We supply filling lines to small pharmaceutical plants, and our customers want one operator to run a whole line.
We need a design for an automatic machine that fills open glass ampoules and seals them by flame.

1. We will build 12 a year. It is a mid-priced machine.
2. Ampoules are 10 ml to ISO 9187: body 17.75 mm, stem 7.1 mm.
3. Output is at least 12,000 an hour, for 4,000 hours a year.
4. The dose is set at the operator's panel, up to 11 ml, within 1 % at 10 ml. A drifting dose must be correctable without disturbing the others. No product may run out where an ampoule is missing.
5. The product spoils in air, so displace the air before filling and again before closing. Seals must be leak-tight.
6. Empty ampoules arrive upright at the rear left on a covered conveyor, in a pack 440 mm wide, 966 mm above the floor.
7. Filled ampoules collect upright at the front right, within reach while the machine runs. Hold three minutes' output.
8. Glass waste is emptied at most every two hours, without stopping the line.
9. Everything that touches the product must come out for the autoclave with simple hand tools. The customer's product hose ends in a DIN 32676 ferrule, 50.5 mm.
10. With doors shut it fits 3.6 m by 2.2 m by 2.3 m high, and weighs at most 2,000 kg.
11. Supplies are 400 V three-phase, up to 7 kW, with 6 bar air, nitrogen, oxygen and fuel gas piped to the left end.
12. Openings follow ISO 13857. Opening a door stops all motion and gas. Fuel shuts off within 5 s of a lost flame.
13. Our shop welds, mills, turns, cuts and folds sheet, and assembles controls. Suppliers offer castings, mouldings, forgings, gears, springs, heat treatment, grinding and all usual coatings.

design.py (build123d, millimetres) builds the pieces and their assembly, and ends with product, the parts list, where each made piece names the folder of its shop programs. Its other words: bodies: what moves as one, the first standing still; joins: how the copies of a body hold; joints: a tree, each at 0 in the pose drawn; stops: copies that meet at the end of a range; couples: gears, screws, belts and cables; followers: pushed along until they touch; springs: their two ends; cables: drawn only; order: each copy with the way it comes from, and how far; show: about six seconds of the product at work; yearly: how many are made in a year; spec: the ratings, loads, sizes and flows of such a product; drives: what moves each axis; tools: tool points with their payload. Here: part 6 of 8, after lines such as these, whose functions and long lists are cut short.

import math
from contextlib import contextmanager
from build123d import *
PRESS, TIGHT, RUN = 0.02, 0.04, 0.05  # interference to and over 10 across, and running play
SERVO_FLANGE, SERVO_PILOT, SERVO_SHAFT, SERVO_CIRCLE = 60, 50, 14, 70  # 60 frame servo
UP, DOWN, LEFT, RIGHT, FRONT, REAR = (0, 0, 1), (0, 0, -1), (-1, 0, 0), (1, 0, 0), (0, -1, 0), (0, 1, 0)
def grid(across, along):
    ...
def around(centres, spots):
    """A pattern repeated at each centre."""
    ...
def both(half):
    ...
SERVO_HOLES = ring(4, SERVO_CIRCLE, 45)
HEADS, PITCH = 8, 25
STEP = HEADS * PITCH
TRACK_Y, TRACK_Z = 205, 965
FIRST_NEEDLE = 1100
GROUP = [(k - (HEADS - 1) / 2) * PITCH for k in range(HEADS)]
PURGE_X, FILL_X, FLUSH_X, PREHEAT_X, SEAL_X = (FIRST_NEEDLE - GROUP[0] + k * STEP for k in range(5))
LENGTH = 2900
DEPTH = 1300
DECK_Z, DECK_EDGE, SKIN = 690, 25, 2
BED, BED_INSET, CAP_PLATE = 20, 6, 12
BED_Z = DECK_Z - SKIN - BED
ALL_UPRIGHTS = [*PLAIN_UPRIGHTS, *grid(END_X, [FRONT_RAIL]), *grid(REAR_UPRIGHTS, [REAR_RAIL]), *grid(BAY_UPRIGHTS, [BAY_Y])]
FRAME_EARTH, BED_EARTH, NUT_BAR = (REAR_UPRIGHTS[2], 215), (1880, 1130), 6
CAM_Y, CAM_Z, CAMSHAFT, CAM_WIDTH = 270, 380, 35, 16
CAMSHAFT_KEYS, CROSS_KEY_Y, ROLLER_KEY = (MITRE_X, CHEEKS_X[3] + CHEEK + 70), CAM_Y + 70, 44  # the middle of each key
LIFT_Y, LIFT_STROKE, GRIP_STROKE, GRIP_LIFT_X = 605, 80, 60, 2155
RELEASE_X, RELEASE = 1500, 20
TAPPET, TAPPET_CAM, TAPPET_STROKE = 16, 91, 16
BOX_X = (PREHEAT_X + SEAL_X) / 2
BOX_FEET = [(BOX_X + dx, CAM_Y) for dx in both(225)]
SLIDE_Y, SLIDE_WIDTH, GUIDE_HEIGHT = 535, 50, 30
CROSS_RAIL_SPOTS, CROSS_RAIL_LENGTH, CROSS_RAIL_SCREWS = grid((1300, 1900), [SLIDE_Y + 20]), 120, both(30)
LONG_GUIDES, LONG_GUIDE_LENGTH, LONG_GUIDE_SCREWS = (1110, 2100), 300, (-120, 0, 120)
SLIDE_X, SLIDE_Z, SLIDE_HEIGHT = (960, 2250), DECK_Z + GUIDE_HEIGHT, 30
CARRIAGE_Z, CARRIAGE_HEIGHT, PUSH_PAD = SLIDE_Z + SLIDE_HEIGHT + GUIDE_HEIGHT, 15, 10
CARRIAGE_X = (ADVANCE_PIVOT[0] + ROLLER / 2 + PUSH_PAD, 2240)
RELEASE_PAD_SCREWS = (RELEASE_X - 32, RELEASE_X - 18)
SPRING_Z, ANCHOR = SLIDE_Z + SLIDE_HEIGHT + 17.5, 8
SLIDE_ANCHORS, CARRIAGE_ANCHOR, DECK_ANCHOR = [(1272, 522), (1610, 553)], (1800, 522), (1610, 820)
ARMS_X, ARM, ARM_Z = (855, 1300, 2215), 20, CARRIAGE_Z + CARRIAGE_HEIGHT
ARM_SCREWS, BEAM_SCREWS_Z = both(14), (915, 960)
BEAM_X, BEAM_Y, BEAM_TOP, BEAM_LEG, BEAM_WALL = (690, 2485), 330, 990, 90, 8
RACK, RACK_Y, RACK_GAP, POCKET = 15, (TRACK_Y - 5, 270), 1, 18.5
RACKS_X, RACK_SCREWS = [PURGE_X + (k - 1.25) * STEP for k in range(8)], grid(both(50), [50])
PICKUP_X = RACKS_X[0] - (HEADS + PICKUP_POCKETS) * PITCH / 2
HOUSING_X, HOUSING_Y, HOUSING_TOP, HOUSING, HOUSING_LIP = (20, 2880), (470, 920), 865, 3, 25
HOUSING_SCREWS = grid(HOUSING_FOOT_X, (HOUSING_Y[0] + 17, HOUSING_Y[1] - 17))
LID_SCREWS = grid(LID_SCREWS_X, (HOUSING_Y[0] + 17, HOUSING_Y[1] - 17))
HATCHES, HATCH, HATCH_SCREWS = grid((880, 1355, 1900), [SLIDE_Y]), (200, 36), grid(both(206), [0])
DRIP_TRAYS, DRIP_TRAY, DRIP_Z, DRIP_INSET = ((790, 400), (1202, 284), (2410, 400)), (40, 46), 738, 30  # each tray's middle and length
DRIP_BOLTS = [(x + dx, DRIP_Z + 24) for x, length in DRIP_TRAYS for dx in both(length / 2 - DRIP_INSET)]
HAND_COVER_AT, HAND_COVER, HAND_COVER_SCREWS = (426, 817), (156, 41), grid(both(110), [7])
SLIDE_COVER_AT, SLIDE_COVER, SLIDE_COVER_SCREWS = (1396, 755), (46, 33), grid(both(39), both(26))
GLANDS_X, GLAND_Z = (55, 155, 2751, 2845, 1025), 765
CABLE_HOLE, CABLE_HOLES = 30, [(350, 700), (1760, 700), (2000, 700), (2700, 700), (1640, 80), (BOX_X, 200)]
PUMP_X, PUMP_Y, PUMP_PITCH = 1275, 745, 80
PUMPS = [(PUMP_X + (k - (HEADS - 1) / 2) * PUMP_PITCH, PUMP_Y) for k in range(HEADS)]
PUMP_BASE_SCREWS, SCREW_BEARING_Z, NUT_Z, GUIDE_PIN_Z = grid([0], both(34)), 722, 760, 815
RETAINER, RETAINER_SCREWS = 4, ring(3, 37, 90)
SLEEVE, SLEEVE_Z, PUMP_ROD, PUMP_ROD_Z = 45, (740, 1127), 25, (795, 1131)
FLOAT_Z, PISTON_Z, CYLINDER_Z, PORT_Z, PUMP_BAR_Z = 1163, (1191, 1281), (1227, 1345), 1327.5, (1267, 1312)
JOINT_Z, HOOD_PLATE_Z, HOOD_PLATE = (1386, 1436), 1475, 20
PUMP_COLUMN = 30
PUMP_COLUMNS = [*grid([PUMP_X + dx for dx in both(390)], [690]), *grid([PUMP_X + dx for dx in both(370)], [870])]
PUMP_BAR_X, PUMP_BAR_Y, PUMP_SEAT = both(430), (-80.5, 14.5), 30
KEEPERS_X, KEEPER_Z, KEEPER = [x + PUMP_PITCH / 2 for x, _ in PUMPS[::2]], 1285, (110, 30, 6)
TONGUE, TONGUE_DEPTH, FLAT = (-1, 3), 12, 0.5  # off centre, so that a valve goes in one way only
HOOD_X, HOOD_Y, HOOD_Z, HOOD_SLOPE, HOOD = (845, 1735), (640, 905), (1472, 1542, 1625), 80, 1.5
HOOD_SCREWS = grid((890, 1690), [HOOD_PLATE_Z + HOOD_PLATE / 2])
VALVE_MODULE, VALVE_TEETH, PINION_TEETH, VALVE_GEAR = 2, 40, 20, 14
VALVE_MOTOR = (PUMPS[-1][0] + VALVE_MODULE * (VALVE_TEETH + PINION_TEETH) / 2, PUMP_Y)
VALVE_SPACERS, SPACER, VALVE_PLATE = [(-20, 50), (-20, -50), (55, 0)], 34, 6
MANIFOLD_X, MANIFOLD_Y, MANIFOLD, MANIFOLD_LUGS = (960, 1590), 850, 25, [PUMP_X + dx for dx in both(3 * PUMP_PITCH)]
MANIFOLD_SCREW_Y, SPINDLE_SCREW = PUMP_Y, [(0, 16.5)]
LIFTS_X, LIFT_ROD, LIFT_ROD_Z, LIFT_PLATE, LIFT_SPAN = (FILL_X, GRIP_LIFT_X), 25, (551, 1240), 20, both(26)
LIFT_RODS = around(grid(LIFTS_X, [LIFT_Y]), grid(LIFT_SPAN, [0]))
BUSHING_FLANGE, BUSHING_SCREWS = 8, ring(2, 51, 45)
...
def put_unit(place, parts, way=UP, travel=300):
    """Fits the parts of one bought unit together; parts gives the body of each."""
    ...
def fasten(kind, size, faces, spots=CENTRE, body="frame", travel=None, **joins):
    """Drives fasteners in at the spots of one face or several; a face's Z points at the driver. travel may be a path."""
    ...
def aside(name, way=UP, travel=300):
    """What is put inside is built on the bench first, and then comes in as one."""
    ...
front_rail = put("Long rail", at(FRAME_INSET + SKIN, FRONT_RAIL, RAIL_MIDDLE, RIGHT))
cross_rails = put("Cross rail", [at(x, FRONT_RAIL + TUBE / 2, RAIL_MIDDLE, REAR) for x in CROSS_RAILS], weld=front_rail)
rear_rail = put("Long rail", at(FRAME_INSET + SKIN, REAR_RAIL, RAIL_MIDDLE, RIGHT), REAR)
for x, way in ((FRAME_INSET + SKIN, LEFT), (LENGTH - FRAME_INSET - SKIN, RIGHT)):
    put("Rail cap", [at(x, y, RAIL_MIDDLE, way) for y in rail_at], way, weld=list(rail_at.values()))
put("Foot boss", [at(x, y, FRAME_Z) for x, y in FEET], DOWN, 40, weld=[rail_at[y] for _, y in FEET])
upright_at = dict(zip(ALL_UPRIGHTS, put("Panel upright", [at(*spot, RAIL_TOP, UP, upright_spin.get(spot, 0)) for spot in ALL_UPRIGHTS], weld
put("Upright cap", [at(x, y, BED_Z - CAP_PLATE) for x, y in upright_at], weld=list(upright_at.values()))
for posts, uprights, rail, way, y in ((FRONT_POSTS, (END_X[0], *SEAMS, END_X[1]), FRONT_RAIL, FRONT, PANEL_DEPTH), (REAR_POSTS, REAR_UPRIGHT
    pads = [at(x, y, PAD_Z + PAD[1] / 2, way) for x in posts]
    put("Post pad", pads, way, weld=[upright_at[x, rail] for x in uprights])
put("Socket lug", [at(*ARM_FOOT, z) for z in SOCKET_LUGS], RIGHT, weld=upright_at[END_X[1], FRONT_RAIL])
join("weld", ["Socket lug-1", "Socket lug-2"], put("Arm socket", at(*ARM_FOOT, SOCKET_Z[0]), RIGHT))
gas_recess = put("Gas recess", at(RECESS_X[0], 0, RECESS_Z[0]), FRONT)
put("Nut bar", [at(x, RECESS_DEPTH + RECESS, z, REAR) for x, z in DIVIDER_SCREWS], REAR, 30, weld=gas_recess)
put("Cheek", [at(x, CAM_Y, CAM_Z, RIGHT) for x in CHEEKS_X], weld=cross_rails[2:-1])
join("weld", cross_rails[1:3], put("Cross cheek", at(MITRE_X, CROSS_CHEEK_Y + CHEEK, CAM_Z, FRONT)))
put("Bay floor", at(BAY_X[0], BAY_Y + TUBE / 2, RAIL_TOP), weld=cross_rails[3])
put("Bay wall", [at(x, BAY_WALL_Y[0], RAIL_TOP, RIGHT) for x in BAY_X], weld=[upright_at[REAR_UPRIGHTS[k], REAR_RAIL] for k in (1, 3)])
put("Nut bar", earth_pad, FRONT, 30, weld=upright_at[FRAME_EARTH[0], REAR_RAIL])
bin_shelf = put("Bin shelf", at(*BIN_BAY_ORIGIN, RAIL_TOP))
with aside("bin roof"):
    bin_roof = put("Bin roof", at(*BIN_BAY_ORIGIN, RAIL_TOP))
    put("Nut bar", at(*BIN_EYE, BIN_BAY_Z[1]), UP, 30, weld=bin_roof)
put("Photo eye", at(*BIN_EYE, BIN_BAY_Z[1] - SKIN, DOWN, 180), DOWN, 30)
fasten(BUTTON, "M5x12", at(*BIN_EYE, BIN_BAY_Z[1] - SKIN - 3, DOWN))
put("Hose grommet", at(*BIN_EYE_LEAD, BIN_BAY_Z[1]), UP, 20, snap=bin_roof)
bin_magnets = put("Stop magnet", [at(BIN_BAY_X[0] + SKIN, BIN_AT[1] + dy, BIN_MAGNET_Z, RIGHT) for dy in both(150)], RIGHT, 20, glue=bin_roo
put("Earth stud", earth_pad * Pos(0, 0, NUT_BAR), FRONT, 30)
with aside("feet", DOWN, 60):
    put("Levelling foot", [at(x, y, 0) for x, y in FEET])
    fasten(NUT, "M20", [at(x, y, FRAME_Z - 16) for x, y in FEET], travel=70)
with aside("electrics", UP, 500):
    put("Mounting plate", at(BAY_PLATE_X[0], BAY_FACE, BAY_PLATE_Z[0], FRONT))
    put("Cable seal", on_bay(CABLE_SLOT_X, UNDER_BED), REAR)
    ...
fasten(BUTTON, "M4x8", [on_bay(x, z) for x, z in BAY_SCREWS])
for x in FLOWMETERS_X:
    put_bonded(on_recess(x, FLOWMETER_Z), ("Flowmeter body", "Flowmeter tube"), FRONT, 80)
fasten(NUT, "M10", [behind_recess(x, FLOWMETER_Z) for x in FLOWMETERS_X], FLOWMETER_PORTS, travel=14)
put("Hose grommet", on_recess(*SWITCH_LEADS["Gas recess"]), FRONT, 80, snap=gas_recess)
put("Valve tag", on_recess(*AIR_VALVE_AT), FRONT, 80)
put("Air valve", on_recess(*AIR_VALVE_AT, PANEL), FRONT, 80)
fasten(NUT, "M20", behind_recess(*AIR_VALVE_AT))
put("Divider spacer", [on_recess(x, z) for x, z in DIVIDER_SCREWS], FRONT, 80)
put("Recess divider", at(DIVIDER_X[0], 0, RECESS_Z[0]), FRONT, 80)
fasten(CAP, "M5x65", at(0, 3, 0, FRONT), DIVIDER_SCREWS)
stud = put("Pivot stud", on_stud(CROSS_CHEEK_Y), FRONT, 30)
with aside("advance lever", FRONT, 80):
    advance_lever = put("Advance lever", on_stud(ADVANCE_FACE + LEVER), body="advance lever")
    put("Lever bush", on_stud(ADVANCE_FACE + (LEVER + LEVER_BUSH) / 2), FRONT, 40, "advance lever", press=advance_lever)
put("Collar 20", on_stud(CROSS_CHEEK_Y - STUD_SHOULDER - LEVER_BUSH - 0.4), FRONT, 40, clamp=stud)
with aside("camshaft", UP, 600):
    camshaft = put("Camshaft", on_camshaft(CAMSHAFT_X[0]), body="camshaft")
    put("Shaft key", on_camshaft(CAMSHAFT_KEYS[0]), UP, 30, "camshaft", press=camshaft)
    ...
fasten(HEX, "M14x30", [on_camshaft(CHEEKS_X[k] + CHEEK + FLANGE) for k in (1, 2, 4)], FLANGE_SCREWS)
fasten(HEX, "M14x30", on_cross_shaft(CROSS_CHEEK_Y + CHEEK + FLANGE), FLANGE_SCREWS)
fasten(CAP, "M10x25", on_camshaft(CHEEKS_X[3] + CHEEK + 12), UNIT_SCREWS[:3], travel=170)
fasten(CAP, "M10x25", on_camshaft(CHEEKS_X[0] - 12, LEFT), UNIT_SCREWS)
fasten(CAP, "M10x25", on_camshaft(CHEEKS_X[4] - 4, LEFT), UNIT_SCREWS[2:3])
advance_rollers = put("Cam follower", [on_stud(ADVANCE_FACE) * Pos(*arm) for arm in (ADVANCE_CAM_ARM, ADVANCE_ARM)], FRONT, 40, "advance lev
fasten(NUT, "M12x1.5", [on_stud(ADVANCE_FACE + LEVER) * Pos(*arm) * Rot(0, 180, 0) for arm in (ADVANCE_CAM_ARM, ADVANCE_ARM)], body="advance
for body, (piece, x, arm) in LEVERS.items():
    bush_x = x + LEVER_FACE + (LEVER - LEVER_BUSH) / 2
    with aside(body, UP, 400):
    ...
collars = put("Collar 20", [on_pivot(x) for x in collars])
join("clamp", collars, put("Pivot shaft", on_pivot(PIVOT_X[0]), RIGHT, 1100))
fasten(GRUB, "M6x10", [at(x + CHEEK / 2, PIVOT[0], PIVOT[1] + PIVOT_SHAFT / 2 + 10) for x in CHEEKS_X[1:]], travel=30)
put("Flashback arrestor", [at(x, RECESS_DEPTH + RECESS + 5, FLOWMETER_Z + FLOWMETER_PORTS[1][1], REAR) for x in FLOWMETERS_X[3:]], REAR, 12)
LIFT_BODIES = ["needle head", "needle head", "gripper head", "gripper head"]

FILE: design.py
with aside("bed", UP, 700):
    put("Bed plate", at(BED_INSET, BED_INSET, BED_Z))
    put("Ball bushing", [at(x, y, BED_Z, DOWN) for x, y in LIFT_RODS], DOWN)
    fasten(CAP, "M5x20", [at(x, y, BED_Z - BUSHING_FLANGE, DOWN) for x, y in LIFT_RODS], BUSHING_SCREWS)
    lift_rods = put("Lift rod", [at(x, y, LIFT_ROD_Z[0]) for x, y in LIFT_RODS], UP, 300, LIFT_BODIES)
    lift_feet = put("Lift foot", [at(x, LIFT_Y, LIFT_ROD_Z[0], DOWN) for x in LIFTS_X], DOWN, 100, LIFT_BODIES[::2])
    fasten(SUNK, "M10x35", [at(x, y, LIFT_ROD_Z[0] - LIFT_PLATE, DOWN) for x, y in LIFT_RODS], body=LIFT_BODIES)
    put("Servo bracket", at(SCREW_POST_X[0], SCREW_Y, SCREW_SERVO_Z, RIGHT), DOWN)
    fasten(SUNK, "M6x35", at(0, 0, BED_Z + BED), SCREW_BRACKET_SCREWS)
    for piece, spot in HUNG_UNITS.items():
        put(piece, at(*spot, BED_Z, DOWN), DOWN, 30)
        fasten(CAP, "M5x20", at(*spot, BED_Z - 8, DOWN), VALVE_BLOCK_SCREWS)
    put("Tip feeder", at(*TROUGH_AT, BED_Z, UP, TROUGH_TURN), DOWN, 30)
    fasten(CAP, "M5x20", [at(x, y, BED_Z - 8, DOWN) for x, y in FEEDER_BOLTS])
    put("Earth stud", at(*BED_EARTH, BED_Z, DOWN), DOWN, 30)  # its seat is masked from the paint
    WHEEL_BODIES, wheel_motors, wheel_couplings = ["transfer wheel", "outfeed wheel"], [], []
    for k, ((x, y), body) in enumerate(zip(WHEELS, WHEEL_BODIES)):
        with aside(f"wheel drive {k + 1}", DOWN, 400):
            wheel_motors.append(put_unit(at(x, y, BED_Z), {"Gear servo case": "frame", "Gear servo shaft": body}))
            wheel_couplings.append(put("Wheel coupling", at(x, y, BED_Z + 15), body=body, clamp=wheel_motors[k][1]))
        fasten(CAP, "M5x20", at(x, y, BED_Z - 8, DOWN), SERVO_HOLES)
fasten(SUNK, "M10x35", at(0, 0, BED_Z + BED), ALL_UPRIGHTS)
with aside("deck skin", UP, 700):
    skin = put("Deck skin", at(0, 0, DECK_Z))
    put("Front rim", at(0, 0, DECK_Z, FRONT), DOWN, weld=skin)
    put("Rear rim", at(LENGTH, DEPTH, DECK_Z, REAR), DOWN, weld=skin)
    put("End rim", [at(0, DEPTH - SKIN, DECK_Z, LEFT), at(LENGTH, SKIN, DECK_Z, RIGHT)], DOWN, weld=skin)
put("Deck grommet", [at(x, y, DECK_Z) for x, y in CABLE_HOLES], UP, 40, snap="Bed plate-1")
put("Ball bushing", [at(x, y, DECK_Z) for x, y in LIFT_RODS], UP, 600)
fasten(CAP, "M5x20", [at(x, y, DECK_Z + BUSHING_FLANGE) for x, y in LIFT_RODS], BUSHING_SCREWS)


# ----- Walking beam
with aside("rear housing"):
    ends = put("Housing end", [at(x, HOUSING_Y[0], DECK_Z, RIGHT) for x in (HOUSING_X[0], HOUSING_X[1] - HOUSING)])
    walls = [put(name, at(HOUSING_X[0], y, DECK_Z), way) for name, y, way in zip(("Housing front", "Housing rear"), HOUSING_Y, (FRONT, REAR))]
    for wall in walls:
        join("weld", ends, wall)
    for wall, spots, way in zip(walls, (LID_SCREWS[::2], LID_SCREWS[1::2]), (REAR, FRONT)):
        put("Nut bar", [at(x, y, HOUSING_TOP - 2 * HOUSING, DOWN) for x, y in spots], way, 40, weld=wall)
    put("Nut bar", [at(x, HOUSING_Y[0] + HOUSING, z, REAR) for x, z in (*DRIP_BOLTS, *around([HAND_COVER_AT], HAND_COVER_SCREWS))], REAR, 40, weld=walls[0])
STEPS[-1][-1]["travel"] = 700
for spots, inward in ((HOUSING_SCREWS[::2], 30), (HOUSING_SCREWS[1::2], -30)):
    fasten(BUTTON, "M6x12", at(0, 0, DECK_Z + HOUSING), spots, travel=[(0, 0, 20), (0, inward, 0)])
put("Gland", [at(x, HOUSING_Y[0], GLAND_Z, FRONT) for x in GLANDS_X], FRONT, 30, snap="Housing front-1")
for (x, _), piece in zip(DRIP_TRAYS, ("Drip tray", "Short drip tray", "Drip tray")):
    put(piece, at(x, HOUSING_Y[0], DRIP_Z), FRONT)
fasten(BUTTON, "M5x12", at(0, HOUSING_Y[0] - 1.5, 0, FRONT), DRIP_BOLTS)
for piece, (x, z), screws, size in (("Hand cover", HAND_COVER_AT, HAND_COVER_SCREWS, "M5x12"), ("Slide cover", SLIDE_COVER_AT, SLIDE_COVER_SCREWS, "M3x12")):
    put(piece, at(x, HOUSING_Y[0], z, FRONT), FRONT)
    fasten(BUTTON, size, at(x, HOUSING_Y[0] - SKIN, z, FRONT), screws)
put("Cross guide rail", [at(x, y, DECK_Z, UP, 90) for x, y in CROSS_RAIL_SPOTS])
fasten(CAP, "M5x20", [at(x, y, DECK_Z + 9) for x, y in CROSS_RAIL_SPOTS], grid([0], CROSS_RAIL_SCREWS))
put("Guide block", [at(x, SLIDE_Y, DECK_Z, UP, 90) for x, _ in CROSS_RAIL_SPOTS], body="cross slide")
with aside("cross slide", UP, 700):
    put("Cross slide", at(SLIDE_X[0], SLIDE_Y, SLIDE_Z), body="cross slide")
    pad = at(RELEASE_X, SLIDE_Y + SLIDE_WIDTH / 2 + PUSH_PAD, SLIDE_Z + SLIDE_HEIGHT / 2, FRONT)
    release_pad = put("Release pad", pad, REAR, body="cross slide")
    fasten(CAP, "M6x25", pad * Rot(180, 0, 0), [(x - RELEASE_X, 0) for x in RELEASE_PAD_SCREWS], "cross slide")
SLIDE_TOP = SLIDE_Z + SLIDE_HEIGHT
fasten(CAP, "M5x35", at(0, 0, SLIDE_TOP), CROSS_BLOCK_SCREWS, "cross slide")
put("Long guide rail", [at(x, SLIDE_Y, SLIDE_TOP) for x in LONG_GUIDES], body="cross slide")
fasten(CAP, "M5x20", at(0, 0, SLIDE_TOP + 9), LONG_RAIL_SCREWS, "cross slide")
put("Guide block", [at(x, SLIDE_Y, SLIDE_TOP) for x in LONG_GUIDES], body="beam")
put("Short anchor", [at(x, y, SLIDE_TOP) for x, y in SLIDE_ANCHORS], body="cross slide")
put("Tall anchor", at(*DECK_ANCHOR, DECK_Z))
release_spring = put("Release spring", at(DECK_ANCHOR[0], SLIDE_ANCHORS[1][1] + HOOK, SPRING_Z, REAR), body="cross slide")
advance_spring = put("Advance spring", at(SLIDE_ANCHORS[0][0] + HOOK, CARRIAGE_ANCHOR[1], SPRING_Z, RIGHT), body="cross slide")
with aside("carriage", UP, 700):
    carriage = put("Carriage", at(CARRIAGE_X[0], SLIDE_Y, CARRIAGE_Z), body="beam")
    advance_pad = put("Advance pad", at(CARRIAGE_X[0], SLIDE_Y, CARRIAGE_Z + CARRIAGE_HEIGHT / 2, LEFT), LEFT, body="beam", weld=carriage)
    put("Short anchor", at(*CARRIAGE_ANCHOR, CARRIAGE_Z, DOWN), DOWN, body="beam")
fasten(CAP, "M5x20", at(0, 0, ARM_Z), LONG_BLOCK_SCREWS, "beam")
put("Beam arm", [at(x - ARM / 2, SLIDE_Y, ARM_Z, RIGHT) for x in ARMS_X], FRONT, body="beam")
fasten(CAP, "M6x35", at(0, 0, ARM_Z + ARM), ARM_FOOT_SCREWS, "beam")


# ----- Pump drives, then the lid over them
PISTONS, BALL_SCREWS, VALVES = ([f"{name} {k + 1}" for k in range(HEADS)] for name in ("piston", "ball screw", "valve"))
on_pumps = lambda z, way=UP, dy=0: [at(x, y + dy, z, way) for x, y in PUMPS]
pump_housings = put("Pump drive housing", on_pumps(DECK_Z))
fasten(BUTTON, "M5x25", on_pumps(DECK_Z + 10), PUMP_BASE_SCREWS)
pump_servos, ball_screws = [], []
for k, (x, y) in enumerate(PUMPS):
    rings = put_unit(at(x, y, SCREW_BEARING_Z), {"Thrust bearing outer": "frame", "Thrust bearing inner": BALL_SCREWS[k]})
    put("Bearing retainer", at(x, y, SLEEVE_Z[0] - RETAINER))
    fasten(SUNK, "M3x10", at(x, y, SLEEVE_Z[0]), RETAINER_SCREWS, travel=50)
    ball_screws.append(put_unit(at(x, y, SCREW_BEARING_Z), {"Ball screw": BALL_SCREWS[k], "Ball nut": PISTONS[k]}))
    join("press", rings, [pump_housings[k], ball_screws[k][0]])
    with aside(f"pump servo {k + 1}", DOWN, 60):
        pump_servos.append(put_unit(at(x, y, BED_Z), {"Servo case": "frame", "Servo shaft": BALL_SCREWS[k]}))
        coupling = put("Servo coupling", at(x, y, BED_Z + 15), UP, 40, BALL_SCREWS[k], clamp=pump_servos[k][1])
    join("clamp", coupling, ball_screws[k][0])
fasten(CAP, "M5x20", on_pumps(BED_Z - 8, DOWN), SERVO_HOLES, travel=170)
put("Pump rod", on_pumps(PUMP_ROD_Z[0]), body=PISTONS)
sleeves = put("Pump sleeve", on_pumps(SLEEVE_Z[0]), UP, 450)
fasten(GRUB, "M6x10", on_pumps(SLEEVE_Z[0] + 18, FRONT, -SLEEVE / 2 - 10))
guide_pins = put("Guide pin", on_pumps(GUIDE_PIN_Z, REAR, PUMP_ROD / 2), REAR, 20, PISTONS)
sleeve_bushes = put("Sleeve bush", on_pumps(SLEEVE_Z[1]), press=sleeves)
put("Wiper", on_pumps(SLEEVE_Z[1] - 1), press=sleeve_bushes)
fasten(GRUB, "M3x3", on_pumps(SLEEVE_Z[1] - 15, REAR, SLEEVE / 2))
put("Pump column", [at(x, y, DECK_Z) for x, y in PUMP_COLUMNS])
fasten(CAP, "M10x40", [at(x, y, BED_Z, DOWN) for x, y in PUMP_COLUMNS])
with aside("lid", UP, 700):
    lid = put("Housing lid", at(HOUSING_X[0], HOUSING_Y[0], HOUSING_TOP - HOUSING))
    lift_columns = put("Lift column", [at(x, LIFT_Y, HOUSING_TOP) for x in LIFTS_X], weld=lid)
    lift_caps = put("Lift column cap", [at(x, LIFT_Y, LIFT_COLUMN_TOP) for x in LIFTS_X], weld=lift_columns)
    put("Lid grommet", [at(x, y, HOUSING_TOP) for x, y in LID_PORTS], snap=lid)
    put("Neck bracket", [at(x - 6, TRACK_Y, HOUSING_TOP, RIGHT) for x in NECK_BRACKETS])
    fasten(BUTTON, "M6x12", [at(x, y, HOUSING_TOP - HOUSING, DOWN) for x, y in NECK_BRACKET_SCREWS])
fasten(BUTTON, "M5x12", at(0, 0, HOUSING_TOP), LID_SCREWS)
put("Hatch", [at(x, y, HOUSING_TOP) for x, y in HATCHES], UP, 20)
fasten(BUTTON, "M3x12", [at(x, y, HOUSING_TOP + SKIN) for x, y in HATCHES], HATCH_SCREWS)
put("Wiper", [at(x, y, LIFT_COLUMN_TOP) for x, y in LIFT_RODS], press=[cap for cap in lift_caps for _ in LIFT_SPAN])


# ----- Pumps, valve drive and hood
fasten(STUD, "M10x60", on_pumps(FLOAT_Z + 14), body=PISTONS)
put("Piston spacer", on_pumps(PUMP_ROD_Z[1]), body=PISTONS)
put("Floating coupling", on_pumps(FLOAT_Z), body=PISTONS)
put("Piston", on_pumps(PISTON_Z[0]), body=PISTONS)
with aside("pump bar"):
    put("Pump bar", at(PUMP_X, PUMP_Y, PUMP_BAR_Z[0]))
    with aside("pump cylinders", REAR, 60):
        cylinders = put("Pump cylinder", on_pumps(PUMP_BAR_Z[1]))
        for way in (FRONT, REAR):
            put("Hose barb", on_pumps(PORT_Z, way, 18 * way[1]), way, 10, weld=cylinders)
    keepers = [at(x, PUMP_Y + (PUMP_SEAT - RUN) / 2, KEEPER_Z, REAR) for x in KEEPERS_X]
    fasten(STUD, "M6x45", [place * Pos(0, 0, 32) for place in keepers])
    put("Pump keeper", keepers, REAR, 40)
    fasten(KNURLED, "M6", [place * Pos(0, 0, KEEPER[2]) for place in keepers])
for (x, y), way in zip(PUMP_COLUMNS, (LEFT, RIGHT)):
    fasten(GRUB, "M8x10", at(x + way[0] * (PUMP_COLUMN / 2 + 10), y, PUMP_BAR_Z[0] + PUMP_BAR / 2, way), travel=40)
with aside("manifold"):
    tube = put("Manifold tube", at(MANIFOLD_X[0], MANIFOLD_Y, PORT_Z))
    put("Manifold ferrule", at(MANIFOLD_X[0], MANIFOLD_Y, PORT_Z, LEFT), LEFT, weld=tube)
    put("Manifold plug", at(MANIFOLD_X[1], MANIFOLD_Y, PORT_Z, RIGHT), RIGHT, weld=tube)
    put("Manifold lug", [at(x, MANIFOLD_SCREW_Y, PUMP_BAR_Z[1]) for x in MANIFOLD_LUGS], DOWN, weld=tube)
    put("Hose barb", on_pumps(PORT_Z, FRONT, MANIFOLD_Y - MANIFOLD / 2 - PUMP_Y), FRONT, weld=tube)
fasten(BUTTON, "M6x12", at(0, 0, PUMP_BAR_Z[1] + 3), grid(MANIFOLD_LUGS, [MANIFOLD_SCREW_Y]))
valves = put("Pump valve", on_pumps(PUMP_BAR_Z[1]), body=VALVES)
universal_joints = put("Universal joint", on_pumps(JOINT_Z[0]), body=VALVES, clamp=valves)
with aside("hood plate"):
    hood_plate = put("Hood plate", at(HOOD_X[0], HOOD_Y[0], HOOD_PLATE_Z))
    put("Spindle bearing", on_pumps(HOOD_PLATE_Z), DOWN, press=hood_plate)
    fasten(SUNK, "M3x30", on_pumps(HOOD_PLATE_Z + HOOD_PLATE), SPINDLE_SCREW)
GEAR_Z = HOOD_PLATE_Z + HOOD_PLATE + 1.2
fasten(CAP, "M10x40", at(0, 0, HOOD_PLATE_Z + HOOD_PLATE), PUMP_COLUMNS)
valve_gears = []
for k, (x, y) in enumerate(PUMPS):
    place = at(x, y, GEAR_Z, UP, 90 + k % 2 * 180 / VALVE_TEETH)
    put("Valve spindle", place * Pos(0, 0, JOINT_Z[1] - 12 - GEAR_Z), body=VALVES[k], clamp=universal_joints[k])
    valve_gears.append(put("Valve gear", place, body=VALVES[k]))
    fasten(GRUB, "M6x10", place * Pos(5 - FLAT + 10, 0, VALVE_GEAR + 6.5) * Rot(0, 90, 0), body=VALVES[k])
VALVE_PLATE_Z = HOOD_PLATE_Z + HOOD_PLATE + SPACER
put("Spacer", [at(x, y, HOOD_PLATE_Z + HOOD_PLATE) for x, y in around([VALVE_MOTOR], VALVE_SPACERS)])
with aside("valve motor"):
    put("Valve motor plate", at(*VALVE_MOTOR, VALVE_PLATE_Z))
    valve_motor = put_unit(at(*VALVE_MOTOR, VALVE_PLATE_Z + VALVE_PLATE, DOWN), {"Angle servo case": "frame", "Angle servo shaft": "valve pinion"})
    fasten(CAP, "M5x20", at(*VALVE_MOTOR, VALVE_PLATE_Z + VALVE_PLATE + 8), SERVO_HOLES)
    valve_pinion = put("Valve pinion", at(*VALVE_MOTOR, GEAR_Z), DOWN, body="valve pinion")
    fasten(GRUB, "M6x10", at(VALVE_MOTOR[0] + SERVO_SHAFT / 2 - FLAT + 10, PUMP_Y, GEAR_Z + VALVE_GEAR + 6.5, RIGHT), body="valve pinion")

fasten(SUNK, "M5x60", at(*VALVE_MOTOR, VALVE_PLATE_Z + VALVE_PLATE), VALVE_SPACERS)
with aside("pump hood"):
    hood = put("Pump hood", at(HOOD_X[0], HOOD_Y[0], HOOD_Z[0]))
    for x, way in ((HOOD_X[0], LEFT), (HOOD_X[1] - HOOD, RIGHT)):
        put("Pump hood end", at(x, HOOD_Y[0], HOOD_Z[0], RIGHT), way, weld=hood)
for y, way in zip(HOOD_Y, (FRONT, REAR)):
    fasten(BUTTON, "M5x12", [at(x, y, z, way) for x, z in HOOD_SCREWS])


# ----- Sealing box
box_feet = put("Box foot", [at(x, y, DECK_Z) for x, y in BOX_FEET])
put("Tappet bush", [at(x, y, BOX_Z[0] - 20) for x, y in BOX_FEET], press=box_feet)
with aside("box floor", [(0, 0, 10), (0, -400, 0)]):
    put("Box grommet", at(*CABLE_HOLES[-1], BOX_INSIDE[0]), snap=put("Box floor", at(BOX_X, 0, BOX_Z[0])))
    put("Box end", [at(x, 0, BOX_INSIDE[0], RIGHT) for x in (BOX_X - BOX_HALF, BOX_X + BOX_HALF - BOX_END)])
    fasten(CAP, "M6x25", [at(BOX_X + x, y, BOX_Z[0], DOWN) for x, y in BOX_END_SCREWS])
fasten(CAP, "M6x85", at(0, 0, BOX_INSIDE[0]), around(BOX_FEET, BOX_FOOT_SCREWS))
SPINS = [f"spindle {k + 1}" for k in range(len(SPINDLES))]
on_spindles = lambda z: [at(x, y, z) for x, y in SPINDLES]
with aside("box top", [(0, 0, 5), (0, -400, 0)]):
    box_top = put("Box top", at(BOX_X, 0, BOX_INSIDE[1]))
    put("Tappet bush", [at(x, y, BOX_INSIDE[1]) for x, y in BOX_FEET], press=box_top)
    put("Hose grommet", [at(x, y, BOX_Z[1]) for x, y in BURNER_FEEDS], snap=box_top)
    spindle_bushes = put("Spindle bush", on_spindles(BOX_Z[1]), press=box_top)
    for z, way in ((SPIN_BUSH_Z - 10, UP), (BOX_INSIDE[1], DOWN)):
        put("Spindle liner", on_spindles(z), way, 30, press=spindle_bushes)
    spindles = put("Spin spindle", on_spindles(SPIN_BUSH_Z), body=SPINS)
    put("Spin tyre", on_spindles(SPIN_TOP - 17), body=SPINS, press=spindles)
    spin_gears = [put("Spin gear", place, DOWN, 40, body, press=name) for place, body, name in zip(on_spindles(SPIN_GEAR_Z), SPINS, spindles)]
    put("Motor spacer", [at(x, y, BOX_INSIDE[1] - SPIN_SPACER) for x, y in SPIN_MOTOR_SCREWS], DOWN)
    with aside("spin motor", DOWN):
        spin_motor = put_unit(at(*SPIN_MOTOR, BOX_INSIDE[1] - SPIN_SPACER, UP, 90), {"Spin motor case": "frame", "Spin motor shaft": "spin motor"})
        spin_gears.append(put("Spin gear", at(*SPIN_MOTOR, SPIN_GEAR_Z), body="spin motor", press=spin_motor[1]))
    fasten(CAP, "M5x40", at(*SPIN_MOTOR, BOX_INSIDE[1] - SPIN_SPACER - 8, DOWN), SERVO_HOLES)
fasten(SUNK, "M6x35", at(BOX_X, 0, BOX_Z[1]), BOX_END_SCREWS)
TAPPET_BODIES, FOOT_WAYS = ["centring tappet", "burner tappet"], ([(0, 0, 5), (0, 130, 0), (0, 0, -260), (0, -600, 0)], [(0, 0, 20), (0, -400, 0)])  # through the open front
tappet_feet = [put("Tappet foot", at(x, y, CAM_Z + TAPPET_CAM), way, body=body) for (x, y), way, body in zip(BOX_FEET, FOOT_WAYS, TAPPET_BODIES)]
tappets = put("Tappet", [at(x, y, TAPPET_Z[0]) for x, y in BOX_FEET], UP, 500, TAPPET_BODIES)
put("Box rear", at(BOX_X, BOX_Y[1] - SKIN, BOX_INSIDE[0], REAR), REAR, 10)
fasten(BUTTON, "M5x12", at(BOX_X, BOX_Y[1], BOX_INSIDE[0], REAR), BOX_COVER_SCREWS, travel=15)
front = at(BOX_X, BOX_Y[0], BOX_INSIDE[0], FRONT)
with aside("box front", FRONT):
    box_front = put("Box front", front * Pos(0, 0, -SKIN))
    put("Nut bar", [front * at(*spot, -SKIN, DOWN) for spot in BOX_LID_SCREWS], REAR, 30, weld=box_front)
fasten(BUTTON, "M5x12", front, BOX_COVER_SCREWS)
put("Box cover", front, FRONT)
fasten(BUTTON, "M5x12", front * Pos(0, 0, BOX_LID_SHEET), BOX_LID_SCREWS)
put("Sight plug", [front * Pos(*spot) for spot in SIGHT_PLUGS], FRONT, snap=box_front)


# ----- Rockers
on_rocker = lambda x: at(x, ROCKER_Y, ROCKER_Z, RIGHT)
cranks = []


def fit_crank(x, shaft, body):
    cranks.append(put("Crank", on_rocker(x - CRANK / 2), RIGHT, 700, body))
    fasten(DOWEL, "4x26", at(x, ROCKER_Y, ROCKER_Z - 13.5), body=body, press=shaft)
    join("press", BODIES[body][-1], cranks[-1])
    put("Crank weight", at(x, CRANK_END, ROCKER_Z + 13), body=body, weld=cranks[-1])


with aside("centring rocker"):
    shaft = put("Centring shaft", on_rocker(CENTRING_SHAFT_X[0]), body="centring")
    put("Rocker block", on_rocker(HANGER_X - ROCKER_BLOCK / 2) * Rot(0, 0, 180), LEFT, 60)
    put("Collar 16", on_rocker(CENTRING_ARMS[0] - ROCKER_ARM / 2 - 45), RIGHT, 700, "centring", clamp=shaft)
    for x, spin in zip(CENTRING_ARMS, (0, 180)):
        put("Centring arm", on_rocker(x - ROCKER_ARM / 2), RIGHT, 700, "centring")
        put("Clamp lever", at(x, ROCKER_Y, ROCKER_Z - ROCKER_SHAFT / 2 - 20, DOWN, spin), DOWN, 40, "centring")
    put("Collar 16", on_rocker(STANDING_BLOCKS[0] - ROCKER_BLOCK / 2 - 12.2), RIGHT, 700, "centring", clamp=shaft)
    put("Rocker block", on_rocker(STANDING_BLOCKS[0] - ROCKER_BLOCK / 2), RIGHT, 60)
    fit_crank(BOX_FEET[0][0], shaft, "centring")
with aside("burner rocker"):
    shaft = put("Burner shaft", on_rocker(BURNER_SHAFT_X[0]), body="burner")
    put("Burner arm", on_rocker(PREHEAT_X - ROCKER_ARM / 2), RIGHT, 700, "burner")
    put("Rocker block", on_rocker(STANDING_BLOCKS[1] - ROCKER_BLOCK / 2), RIGHT, 700)
    put("Burner arm", on_rocker(SEAL_X - ROCKER_ARM / 2), RIGHT, 700, "burner")
    fasten(GRUB, "M6x10", [at(x, ROCKER_Y - ROCKER_SHAFT / 2 - 10, ROCKER_Z, FRONT) for x in (PREHEAT_X, SEAL_X)], body="burner")
    fit_crank(BOX_FEET[1][0], shaft, "burner")
    put("Rocker block", on_rocker(STANDING_BLOCKS[2] - ROCKER_BLOCK / 2), RIGHT, 60)
    put("Collar 16", on_rocker(STANDING_BLOCKS[2] + ROCKER_BLOCK / 2 + 0.2), RIGHT, 60, "burner", clamp=shaft)
fasten(CAP, "M5x40", at(0, 0, ROCKER_Z + 13), STANDING_BOLTS)
put("Spacer", [at(x, y, BOX_Z[1]) for x, y in TRACK_POSTS])
put("Beam", at(BEAM_X[0], BEAM_Y, BEAM_TOP), RIGHT, 1800, "beam")
fasten(CAP, "M6x25", at(0, BEAM_Y - BEAM_WALL, 0, FRONT), grid(ARMS_X, BEAM_SCREWS_Z), "beam")


# ----- Pedestals, track and wheels
for k, ((x, y), body) in enumerate(zip(WHEELS, WHEEL_BODIES)):
    with aside(f"pedestal {k + 1}", UP, 400):
        pedestal = put("Pedestal", at(x, y, DECK_Z))
        shaft = put("Wheel shaft", at(x, y, WHEEL_SHAFT_Z[0]), body=body)
        for z, way in ((WHEEL_BEARING_Z, DOWN), (PEDESTAL_TOP - 12, UP)):
            join("press", put_unit(at(x, y, z), {"Bearing 6004 outer": "frame", "Bearing 6004 inner": body}, way, 100), [pedestal, shaft])
    fasten(CAP, "M6x35", [at(*spot, BED_Z, DOWN) for spot in around([(x, y)], PEDESTAL_SCREWS)])
    join("clamp", wheel_couplings[k], shaft)
put("Cover collar", at(*WHEELS[0], COLLAR_Z))
fasten(GRUB, "M6x10", at(WHEELS[0][0], WHEELS[0][1] + PEDESTAL / 2 + 10, COLLAR_Z + 7.5, REAR), travel=25)
with aside("track", [(0, 0, 69), (0, -21, 0), (0, 0, 300)]):
    put("Track", at(*WHEELS[0], PEDESTAL_TOP))
    for name in ("Tail guide", "Long guide", "Short guide"):
        put(name, at(RAILS_X[name][0], sum(RAIL_Y) / 2, TRACK_Z))
    put("Ampoule eye", at(AMPOULE_EYE[0], RAIL_Y[0], AMPOULE_EYE[1], FRONT), FRONT, 40)
    put("Tail bracket", at(TAIL_X[0], SCREW_Y, SCREW_Z, RIGHT))
    fasten(BUTTON, "M5x25", [at(x, y, PEDESTAL_TOP, DOWN) for x, y in TAIL_BOLTS])
    fasten(STUD, "M6x45", [at(x, y, PEDESTAL_TOP - 17, DOWN) for x, y in RAIL_BOLTS])
    fasten(KNURLED, "M6", [at(x, y, PEDESTAL_TOP, DOWN) for x, y in RAIL_BOLTS])
    put("Outfeed guide", at(*WHEELS[1], TRACK_Z))
    put("Spacer", [at(x, y, TRACK_Z + WHEEL_DISC) for x, y in around(WHEELS[1:], OUTFEED_GUIDE_SCREWS)])
    put("Outfeed guide", at(*WHEELS[1], TRACK_Z + WHEEL_DISC + SPACER))
    fasten(CAP, "M5x65", at(*WHEELS[1], TRACK_Z + 2 * WHEEL_DISC + SPACER), OUTFEED_GUIDE_SCREWS)
fasten(SUNK, "M5x25", at(0, 0, TRACK_Z), around(WHEELS, PEDESTAL_TOP_SCREWS))
put("Rear guide", [at(x, sum(REAR_GUIDE_Y) / 2, TRACK_Z) for x in REAR_GUIDES_X], [(0, -18, 0), (0, 0, 200)])
fasten(SUNK, "M5x25", at(0, 0, TRACK_Z + REAR_GUIDE_HEIGHT), REAR_GUIDE_BOLTS)
fasten(SUNK, "M5x60", at(0, 0, TRACK_Z), TRACK_POSTS)
fasten(CAP, "M5x40", [at(x, y, ROCKER_Z - 13, DOWN) for x, y in HANGER_BOLTS])


# ----- Infeed belt and feed screw
with aside("conveyor", UP, 600):
    sides = [put("Belt side", at(BELT_SIDES[0], BELT_Y[0], BELT_Z, RIGHT))]
    ROLLER_BODIES, roller_ends, roller_tubes = ["belt idler", "belt roller"], [], []
    for y, body, end in zip(BELT_Y, ROLLER_BODIES, ("Roller end", "Driven roller end")):
        with aside(body, RIGHT, 60):
            roller_tubes.append(put("Roller tube", at(ROLLER_X[0], y, BELT_Z, RIGHT), body=body))
            roller_ends.append([put(piece, at(x, y, BELT_Z, way), way, 40, body, weld=roller_tubes[-1]) for piece, x, way in zip(("Roller end", end), ROLLER_X, (LEFT, RIGHT))])
    with aside("belt bed", RIGHT):
        belt_bed = put("Belt bed", at(BELT_SIDES[0] + BELT_SIDE, BELT_Y[0] + 45, BELT_TOP - BELT))
        for x, way in ((BELT_SIDES[0] + BELT_SIDE + 3, RIGHT), (BELT_SIDES[1] - 3, LEFT)):
            put("Nut bar", [at(x, y, BELT_TOP - 25, way) for y in BELT_BED_SCREWS], way, 30, weld=belt_bed)
    mesh_belt = put("Mesh belt", at(BELT_X[0], BELT_Y[0], BELT_Z, RIGHT, -90), RIGHT, 600)
    take_up = put_unit(at(ROLLER_X[0], TAKE_UP_Y, TAKE_UP_Z, RIGHT), {"Take-up spindle": "frame", "Take-up roller": "belt take-up"}, RIGHT, 600)
    sides.append(put("Belt side", at(BELT_SIDES[1], BELT_Y[0], BELT_Z, RIGHT), RIGHT))
    for side, (x, way) in enumerate(zip(BELT_SIDES, (LEFT, RIGHT))):
        fasten(BUTTON, "M5x25", [at(x + BELT_SIDE * side, y, BELT_TOP - 25, way) for y in BELT_BED_SCREWS])
        for y, body, ends in zip(BELT_Y, ROLLER_BODIES, roller_ends):
            join("press", put_unit(at(x, y, BELT_Z, RIGHT), {"Bearing 6004 outer": "frame", "Bearing 6004 inner": body}, way, 100), [sides[side], ends[side]])
    fasten(CAP, "M6x85", at(BELT_SIDE / 2, TAKE_UP_Y, TAKE_UP_SEAT), grid(BELT_SIDES, [0]))
    drive = at(BELT_SIDES[1] + BELT_SIDE, BELT_Y[1], BELT_Z, RIGHT)
    put("Roller key", at(ROLLER_X[1] + ROLLER_KEY, BELT_Y[1], BELT_Z, RIGHT), UP, 30, "belt roller", press=roller_ends[1][1])
    belt_motor = put_unit(drive, {"Belt gearmotor case": "frame", "Belt gearmotor sleeve": "belt roller"}, RIGHT)
    fasten(CAP, "M8x30", drive * Pos(0, 0, 18), BELT_MOTOR_SCREWS)
    put("Dead plate", at(BELT_SIDES[0], DEAD_PLATE_Y[0], TRACK_Z - KNIFE))
    fasten(BUTTON, "M5x12", [at(x, y, LEDGE_Z, DOWN) for x, y in DEAD_PLATE_SCREWS])
    put("Loading plate", at(BELT_SIDES[0], LOADING_Y[0], LOADING_Z))
    fasten(SUNK, "M4x12", at(BELT_SIDE / 2, LOADING_SCREW, LOADING_Z + KNIFE), grid(BELT_SIDES, [0]))
    put("Belt guide", [at(x + BELT_SIDE / 2, BELT_GUIDE_Y, TRACK_Z) for x in BELT_SIDES])
    fasten(CAP, "M5x65", at(BELT_SIDE / 2, 0, TRACK_Z + RAIL_HEIGHT), grid(BELT_SIDES, BELT_GUIDE_SCREWS))
    put("Belt plough", at(BELT_SIDES[0] + BELT_SIDE, PLOUGH_MIDDLE, PLOUGH_Z[0] - 10))
    fasten(BUTTON, "M5x25", [at(BELT_SIDES[0], y, PLOUGH_Z[0], LEFT) for y in PLOUGH_SCREWS])
    for z in WHEEL_Z:
        put("Infeed guide", at(BELT_SIDES[1], TRACK_Y, z))
    fasten(BUTTON, "M5x25", at(BELT_SIDES[1] + BELT_SIDE, 0, 0, RIGHT), grid(PLOUGH_SCREWS, PLOUGH_Z))
    gate_collars = put("Collar 20", [at(x, *GATE, RIGHT) for x in (BELT_SIDES[0] + BELT_SIDE, BELT_SIDES[1] - 15)])
    join("clamp", gate_collars, put("Gate rod", at(GATE_X[0], *GATE, RIGHT), RIGHT, 700))
    put("Gate flap", at(FLAP_X[0], GATE[0] + 10 + SKIN, GATE[1], FRONT), REAR)
    fasten(BUTTON, "M5x12", [at(x, GATE[0] + 10 + SKIN, GATE[1], REAR) for x in FLAP_SCREWS])
    put("Photo eye", at(GATE_X[1] - 25, GATE[0] - 10, GATE[1], FRONT), FRONT)
    fasten(BUTTON, "M5x12", at(GATE_X[1] - 25, GATE[0] - 13, GATE[1], FRONT))
fasten(CAP, "M6x35", [at(x, y, BED_Z, DOWN) for x, y in CONVEYOR_SCREWS])
on_screw = lambda x, way=RIGHT: at(x, SCREW_Y, SCREW_Z, way)
with aside("screw post", FRONT):
    put("Screw post", on_screw(SCREW_POST_X[0]))
    with aside("screw housing", RIGHT):
        housing = put("Screw housing", on_screw(SCREW_POST_X[1]))
        screw_rings = [put_unit(on_screw(SCREW_POST_X[1] + dx), {"Bearing 6002 outer": "frame", "Bearing 6002 inner": "feed screw"}, way) for dx, way in ((0, LEFT), (31, RIGHT))]
    fasten(BUTTON, "M4x16", on_screw(SCREW_POST_X[1] + 8), SCREW_HOUSING_SCREWS)
fasten(CAP, "M6x35", [at(x, y, BED_Z, DOWN) for x, y in SCREW_POST_SCREWS])
feed_screw = put("Feed screw", on_screw(SCREW_X[0]), UP, body="feed screw")
put("Screw driver", on_screw(SCREW_POST_X[1] + 40), body="feed screw")
screw_spindle = put("Screw spindle", on_screw(PULLEY_X[0]), LEFT, body="feed screw")
for outer, inner in screw_rings:
    join("press", [outer, inner], [housing, screw_spindle])
fasten(DOWEL, "6x60", at(SCREW_X[0] + 14, SCREW_Y, SCREW_Z - 30), body="feed screw", travel=100, press=screw_spindle)
join("press", BODIES["feed screw"][-1], feed_screw)
put("Tail pin", on_screw(TAIL_X[1], LEFT), RIGHT, 40, press="Tail bracket-1")
screw_servo = put_unit(at(SCREW_POST_X[1], SCREW_Y, SCREW_SERVO_Z, LEFT, 180), {"Servo case": "frame", "Servo shaft": "screw servo"}, RIGHT, 60)
fasten(BUTTON, "M5x25", at(SCREW_POST_X[1] + 8, SCREW_Y, SCREW_SERVO_Z, RIGHT), SERVO_HOLES, travel=170)
fasten(FULL_NUT, "M5", at(SCREW_POST_X[0], SCREW_Y, SCREW_SERVO_Z, LEFT), SERVO_HOLES)

small_pulley = put("Small pulley", at(PULLEY_X[0], SCREW_Y, SCREW_SERVO_Z, RIGHT), LEFT, body="screw servo", clamp=screw_servo[1])
large_pulley = put("Large pulley", on_screw(PULLEY_X[0]), LEFT, body="feed screw", clamp=screw_spindle)
timing_belt = put("Timing belt", at(PULLEY_X[0] + 3, SCREW_Y, SCREW_SERVO_Z, RIGHT), {"in_place": "threaded"})
put("Belt cover", at(SCREW_COVER_X, SCREW_Y, DECK_Z), LEFT)
for way in (FRONT, REAR):
    put("Thumb screw", [at(sum(SCREW_POST_X) / 2, SCREW_Y + way[1] * (SCREW_POST_HALF + 1.5), z, way) for z in COVER_KNOBS_Z], way, 20)
fasten(STUD, "M6x90", [at(x, y, SCREW_POST_TOP + 78) for x, y in GUIDE_POSTS])
put("Guide post", [at(x, y, SCREW_POST_TOP) for x, y in GUIDE_POSTS])
with aside("top guide"):
    put("Neck guide", at(NECK_GUIDE_X[0], GUIDE_POSTS[0][1], TOP_GUIDE_Z - NECK_GUIDE))
    fasten(STUD, "M6x45", at(0, GUIDE_POSTS[0][1], TOP_GUIDE_Z + 33), grid(NECK_GUIDE_SCREWS, [0]))
    put("Top guide", at(*GUIDE_POSTS[0], TOP_GUIDE_Z))
    fasten(KNURLED, "M6", at(0, GUIDE_POSTS[0][1], TOP_GUIDE_Z + 20), grid(NECK_GUIDE_SCREWS, [0]))
fasten(KNURLED, "M6", [at(x, y, TOP_GUIDE_Z + 20) for x, y in GUIDE_POSTS])

for (x, y), body in zip(WHEELS, WHEEL_BODIES):
    axle = at(x, y, 0, UP, (x - FIRST_NEEDLE) % PITCH / PITCH * 360 / WHEEL_POCKETS)  # its pockets are in step with the rack's
    with aside(body):
        put("Wheel hub", axle * Pos(0, 0, PEDESTAL_TOP), body=body)
        for place, way in ((axle * Rot(0, 0, DISC_TURN) * at(0, 0, WHEEL_Z[0] + WHEEL_DISC, DOWN), DOWN), (axle * Pos(0, 0, WHEEL_Z[1]), UP)):
            put("Star wheel", place, way, body=body)
            fasten(SUNK, "M5x25", place * Pos(0, 0, WHEEL_DISC), DISC_SCREWS, body)
    fasten(GRUB, "M6x10", axle * at(0, RUN / 2 - 20, (sum(WHEEL_Z) + WHEEL_DISC) / 2, FRONT), body=body, travel=120)
    put("Star knob", at(x, y, WHEEL_Z[1] + WHEEL_DISC), body=body)
put("Pickup rack", at(PICKUP_X, TRACK_Y, BEAM_TOP), [(0, 40, 0), (100, 0, 0), (0, 0, 200)], body="beam")
racks = put("Rack", [at(x, TRACK_Y, BEAM_TOP) for x in RACKS_X], RIGHT, 1900, "beam")
fasten(BUTTON, "M5x25", at(0, 0, BEAM_TOP + RACK), BEAM_RACK_SCREWS, "beam")
put("Spacer", [at(x, y, TRACK_Z) for x, y in around(WHEELS[1:], STRIPPER_SCREWS)], FRONT)
put("Stripper", at(*WHEELS[1], TRACK_Z + SPACER), FRONT)
fasten(SUNK, "M5x60", at(*WHEELS[1], TRACK_Z + SPACER + STRIPPER), STRIPPER_SCREWS)
put("Tray eye", at(*TRAY_EYE, TRACK_Z))
put("Cover rod", [at(x, y, COLLAR_Z + 15) for x, y in around(WHEELS[:1], COVER_RODS)])
fasten(BUTTON, "M5x25", [at(x, y, COLLAR_Z, DOWN) for x, y in around(WHEELS[:1], COVER_RODS)])
put("Wheel cover", at(*WHEELS[0], COVER_Z))
fasten(BUTTON, "M5x12", at(*WHEELS[0], COVER_Z + 5), COVER_RODS)


# ----- What the rockers carry, and the shelf in front of them
leaf = at(BOX_X, ROCKER_Y + PRESSER_BAR_Y[1], PRESSER_BOLT_Z, REAR)
with aside("pressers"):
    put("Presser bar", leaf * Pos(0, 0, PRESSER_BAR_Y[0] - PRESSER_BAR_Y[1]), body="burner")
    put("Presser spring", leaf, REAR, body="burner")
    fasten(BUTTON, "M4x8", leaf * Pos(0, 0, PRESSER_LEAF), grid(LEAF_SCREWS, [0]), "burner")
    heels = [at(x, ROCKER_Y + PRESSER_BAR_Y[1] + PRESSER_LEAF, PRESSER_Z + PRESSER / 2) * Rot(PRESSER_TILT, 0, 0) for x, _ in SPINDLES]
    put("Presser", heels, REAR, body="burner")
    fasten(BUTTON, "M3x12", [at(x, ROCKER_Y + PRESSER_BAR_Y[1], PRESSER_SCREW_Z, FRONT) for x, _ in SPINDLES], grid(PRESSER_SCREWS, [0]), "burner")
    put("Presser idler", [heel * Pos(*spot, PRESSER / 2) for heel in heels for spot in IDLERS], facing(heels[0]), 15, "burner")
fasten(BUTTON, "M4x16", leaf * Pos(0, 0, PRESSER_LEAF), grid(both(STEP / 2), [0]), "burner")
put("Flame guide", at(RAILS_X["Flame guide"][0], sum(RAIL_Y) / 2, TRACK_Z))
fasten(CAP, "M5x65", at(0, 0, TRACK_Z + RAIL_HEIGHT), FLAME_BOLTS)
put("Neck rest", at(NECK_REST_X[0], TRACK_Y, NECK_REST_Z))
fasten(BUTTON, "M5x12", at(0, TRACK_Y + 25, NECK_REST_Z + 4), grid(NECK_BRACKETS, [0]))
with aside("comb bar"):
    put("Comb bar", at(COMB_BAR_X[0], COMB_BAR_Y[0], COMB_Z), body="centring")
    put("Centring comb", [at(x, ROCKER_Y, COMB_Z + 4) for x in (PURGE_X, FILL_X, FLUSH_X)], body="centring")
    fasten(BUTTON, "M4x8", at(0, 0, COMB_Z + 7), COMB_BOLTS, "centring")
put("Clamp lever", [at(x, ROCKER_Y, COMB_Z + 4, UP, spin) for x, spin in zip(CENTRING_ARMS, (0, -90))], body="centring")
for x in (PREHEAT_X, SEAL_X):
    bar = at(x, ROCKER_Y, BURNER_Z)
    with aside(f"burner {x:.0f}"):
        put("Burner bar", bar, body="burner")
        for way in (LEFT, RIGHT):
            put("Gallery plug", at(x + way[0] * BURNER[0] / 2, ROCKER_Y + GALLERY_Y, BURNER_Z + BURNER[2] / 2, way), way, 15, "burner")
        put("Burner nozzle", [at(x + dx, ROCKER_Y + BURNER_FACE, BURNER_Z + BURNER[2] / 2, REAR) for dx in GROUP], REAR, body="burner")
        mixer = bar * Pos(*MIXER_AT)
        put("Gas mixer", mixer, DOWN, 30, "burner")
        put("Flame electrode", [bar * Pos(dx, 0) for dx in ELECTRODES_X], DOWN, 40, "burner")
        fasten(BUTTON, "M3x12", [bar * at(dx, 0, -1.5, DOWN, 180) for dx in ELECTRODES_X], ELECTRODE_SCREWS, "burner")
    fasten(CAP, "M6x35", bar * Pos(0, BURNER_SCREW, BURNER[2]), body="burner")
with aside("waste pipe", UP, 700):
    pipe = put("Waste pipe", at(sum(PIPE_X) / 2, sum(PIPE_Y) / 2, PIPE_Z[0]))
    chute_base = put("Chute base", at(CHUTE_BASE_X[0], SHELF_Y[0], DECK_Z), FRONT, weld=pipe)
    join("weld", [pipe, chute_base], put("Lower shield", at(SHIELD_X[0], PIPE_Y[0], DECK_Z + CHUTE_BASE, FRONT)))
    fasten(BUTTON, "M4x8", at(0, PIPE_Y[0] - SKIN, 0, FRONT), LOWER_SHIELD_SCREWS)
put("Shelf column", [at(x, y, DECK_Z + CHUTE_BASE) for x, y in SHELF_COLUMNS])
fasten(BUTTON, "M10x60", [at(x, y, BED_Z, DOWN) for x, y in SHELF_COLUMNS])
with aside("shelf"):
    shelf = put("Shelf", at(SHELF_X[0], SHELF_Y[0], SHELF_Z))
    chute = put("Chute", at(PIPE_X[0], PIPE_Y[0], CHUTE_Z), DOWN, weld=shelf)
    join("weld", [shelf, chute], put("Tip gutter", at(CHUTE_FOOT, CHUTE_Y[0], CHUTE_Z, RIGHT) * Rot(90 - CHUTE_SLOPE, 0, 0), DOWN))
    put("Upper shield", at(SHIELD_X[0], PIPE_Y[0], CHUTE_Z, FRONT), FRONT)
    fasten(BUTTON, "M5x12", at(0, PIPE_Y[0] - SKIN, 0, FRONT), SHIELD_SCREWS)
    fasten(FULL_NUT, "M5", [at(x, CHUTE_Y[0], z, REAR) for x, z in SHIELD_SCREWS], travel=[(0, 15, 0), (0, 0, 100)])
fasten(SUNK, "M10x35", at(0, 0, SHELF_Z + SHELF), SHELF_COLUMNS)
with aside("burner hood"):
    hood = put("Burner hood", at(BURNER_HOOD_X[0], BURNER_HOOD_Y[0], SHELF_Z + SHELF))
    put("Chimney", [at(x, y, BURNER_HOOD_Z[1]) for x, y in CHIMNEYS], weld=hood)
    put("Hopper", at(HOPPER_X[0], CHUTE_Y[0], SHELF_Z + SHELF) * Rot(180 - HOPPER_SLOPE, 0, 0), FRONT, weld=hood)
fasten(BUTTON, "M5x12", at(0, 0, SHELF_Z + SHELF + SKIN), BURNER_HOOD_SCREWS)


# ----- Needle head
HEAD = "needle head"
lift_heads = put("Lift head", [at(x, LIFT_Y, LIFT_ROD_Z[1]) for x in LIFTS_X], UP, 30, LIFT_BODIES[::2])
fasten(SUNK, "M10x35", [at(x, y, HEAD_Z) for x, y in LIFT_RODS], body=LIFT_BODIES)
for x, dx, head, body in zip(LIFTS_X, HEAD_ARMS, lift_heads, LIFT_BODIES[::2]):
    fasten(DOWEL, "4x26", at(x + dx, LIFT_Y, HEAD_Z - 16), grid([0], HEAD_DOWELS), body, press=head)
fronts = [at(x, LIFT_Y - 48, HEAD_Z - LIFT_PLATE / 2, FRONT) for x in LIFTS_X]
put("Shroud", fronts, FRONT, 20, LIFT_BODIES[::2])
fasten(BUTTON, "M5x12", [front * Pos(0, 0, SKIN) for front in fronts], grid(SHROUD_SCREWS, [0]), LIFT_BODIES[::2])
FILTERS = [(FILL_X + x + math.copysign(GAS_INLET, -x), y) for x, y in GAS_BARS]
with aside(HEAD, [(0, 0, 45), (0, -500, 0)]):
    carrier = put("Needle carrier", at(FILL_X, 0, HOLDER_Z[1]), body=HEAD)
    fasten(DOWEL, "4x26", at(FILL_X, 0, HOLDER_Z[1]), grid([0], NEEDLE_ARM_DOWELS), HEAD, press=carrier)
    put("Needle arm", at(FILL_X - NEEDLE_ARM / 2, LIFT_Y, HEAD_Z, RIGHT), body=HEAD)
    fasten(CAP, "M6x25", at(FILL_X, 0, HOLDER_Z[1], DOWN, 180), grid([0], NEEDLE_ARM_SCREWS), HEAD)
    holders = put("Needle holder", [at(x, TRACK_Y, HOLDER_Z[0]) for x in (PURGE_X, FILL_X, FLUSH_X)], DOWN, body=HEAD)
    fasten(CAP, "M5x20", at(FILL_X, 0, CARRIER_TOP), HOLDER_BOLTS, HEAD)
    hubs = put("Needle hub", [at(x, y, HOLDER_Z[1]) for x, y in NEEDLES], body=HEAD)
    needles = put("Needle", [at(x, y, NEEDLE_TIP if k < 2 * HEADS else FLUSH_TIP) for k, (x, y) in enumerate(NEEDLES)], DOWN, 60, HEAD, weld=hubs)
    put("Thumb screw", [at(x, y - (NEEDLE_HUB - RUN) / 2 - 8, sum(HOLDER_Z) / 2, FRONT) for x, y in NEEDLES], FRONT, 20, HEAD)
    hose_plate = put("Hose plate", at(FILL_X, ARM_NOSE, HOSE_PLATE_Z[0], FRONT), body=HEAD)
    put("Hose grommet", [at(FILL_X + dx, ARM_NOSE - 3, HOSE_EYE_Z, FRONT) for dx in GROUP], FRONT, 20, HEAD, snap=hose_plate)
    fasten(BUTTON, "M5x12", at(FILL_X, ARM_NOSE - 3, 0, FRONT), HOSE_PLATE_SCREWS, HEAD)
    bars = [at(FILL_X + x, y, CARRIER_TOP, UP, 180 * (x < 0)) for x, y in GAS_BARS]
    under = []
    for k, bar in enumerate(bars):
        with aside(f"gas bar {k + 1}"):
            gas_bar = put("Gas bar", bar, body=HEAD)
            under.append(put("Riser", at(*FILTERS[k], RISER_Z), body=HEAD, weld=gas_bar))
            for end in both(90):
                plug = bar * Pos(math.copysign(GAS_BAR[0] / 2, end), 0, 8) * Rot(0, end, 0)
                put("Gallery plug", plug, facing(plug), 15, HEAD)
            put("Hose barb", [bar * Pos(x, 0, GAS_BAR[2]) for x in GAS_OUTLETS], body=HEAD)
    fasten(CAP, "M5x35", [bar * Pos(0, 0, GAS_BAR[2]) for bar in bars], GAS_BAR_SCREWS, HEAD)
    for z, piece in zip(FILTER_Z, ("Gas filter", "Filter elbow")):
        clamps = put("Ferrule clamp", [at(x, y, z, way, spin) for (x, y), way, spin in zip(FILTERS, (UP, DOWN), (90, -90))], body=HEAD, clamp=under)
        under = put(piece, [at(x, y, z) for x, y in FILTERS], body=HEAD, clamp=clamps)


# ----- Gripper head
JAWS = ["front jaw", "rear jaw"]
on_swing = lambda x, way=RIGHT: at(x, TRACK_Y, SWING_Z, way)
on_jaws = lambda x: [on_swing(x) * Pos(dy, -JAW_DROP) for dy in JAW_AXES]
on_jaw_motor = lambda x: on_swing(x) * Pos(*JAW_MOTOR)
CHEEK_FACES = (SEAL_X - GRIP_BAR[0] / 2 - GRIP_CHEEK, GRIP_END - GRIP_CHEEK)
JAW_GEAR_X, JAW_SERVO_X = GRIP_END + 2.5, GRIP_END + SPIN_SPACER + JAW_PLATE
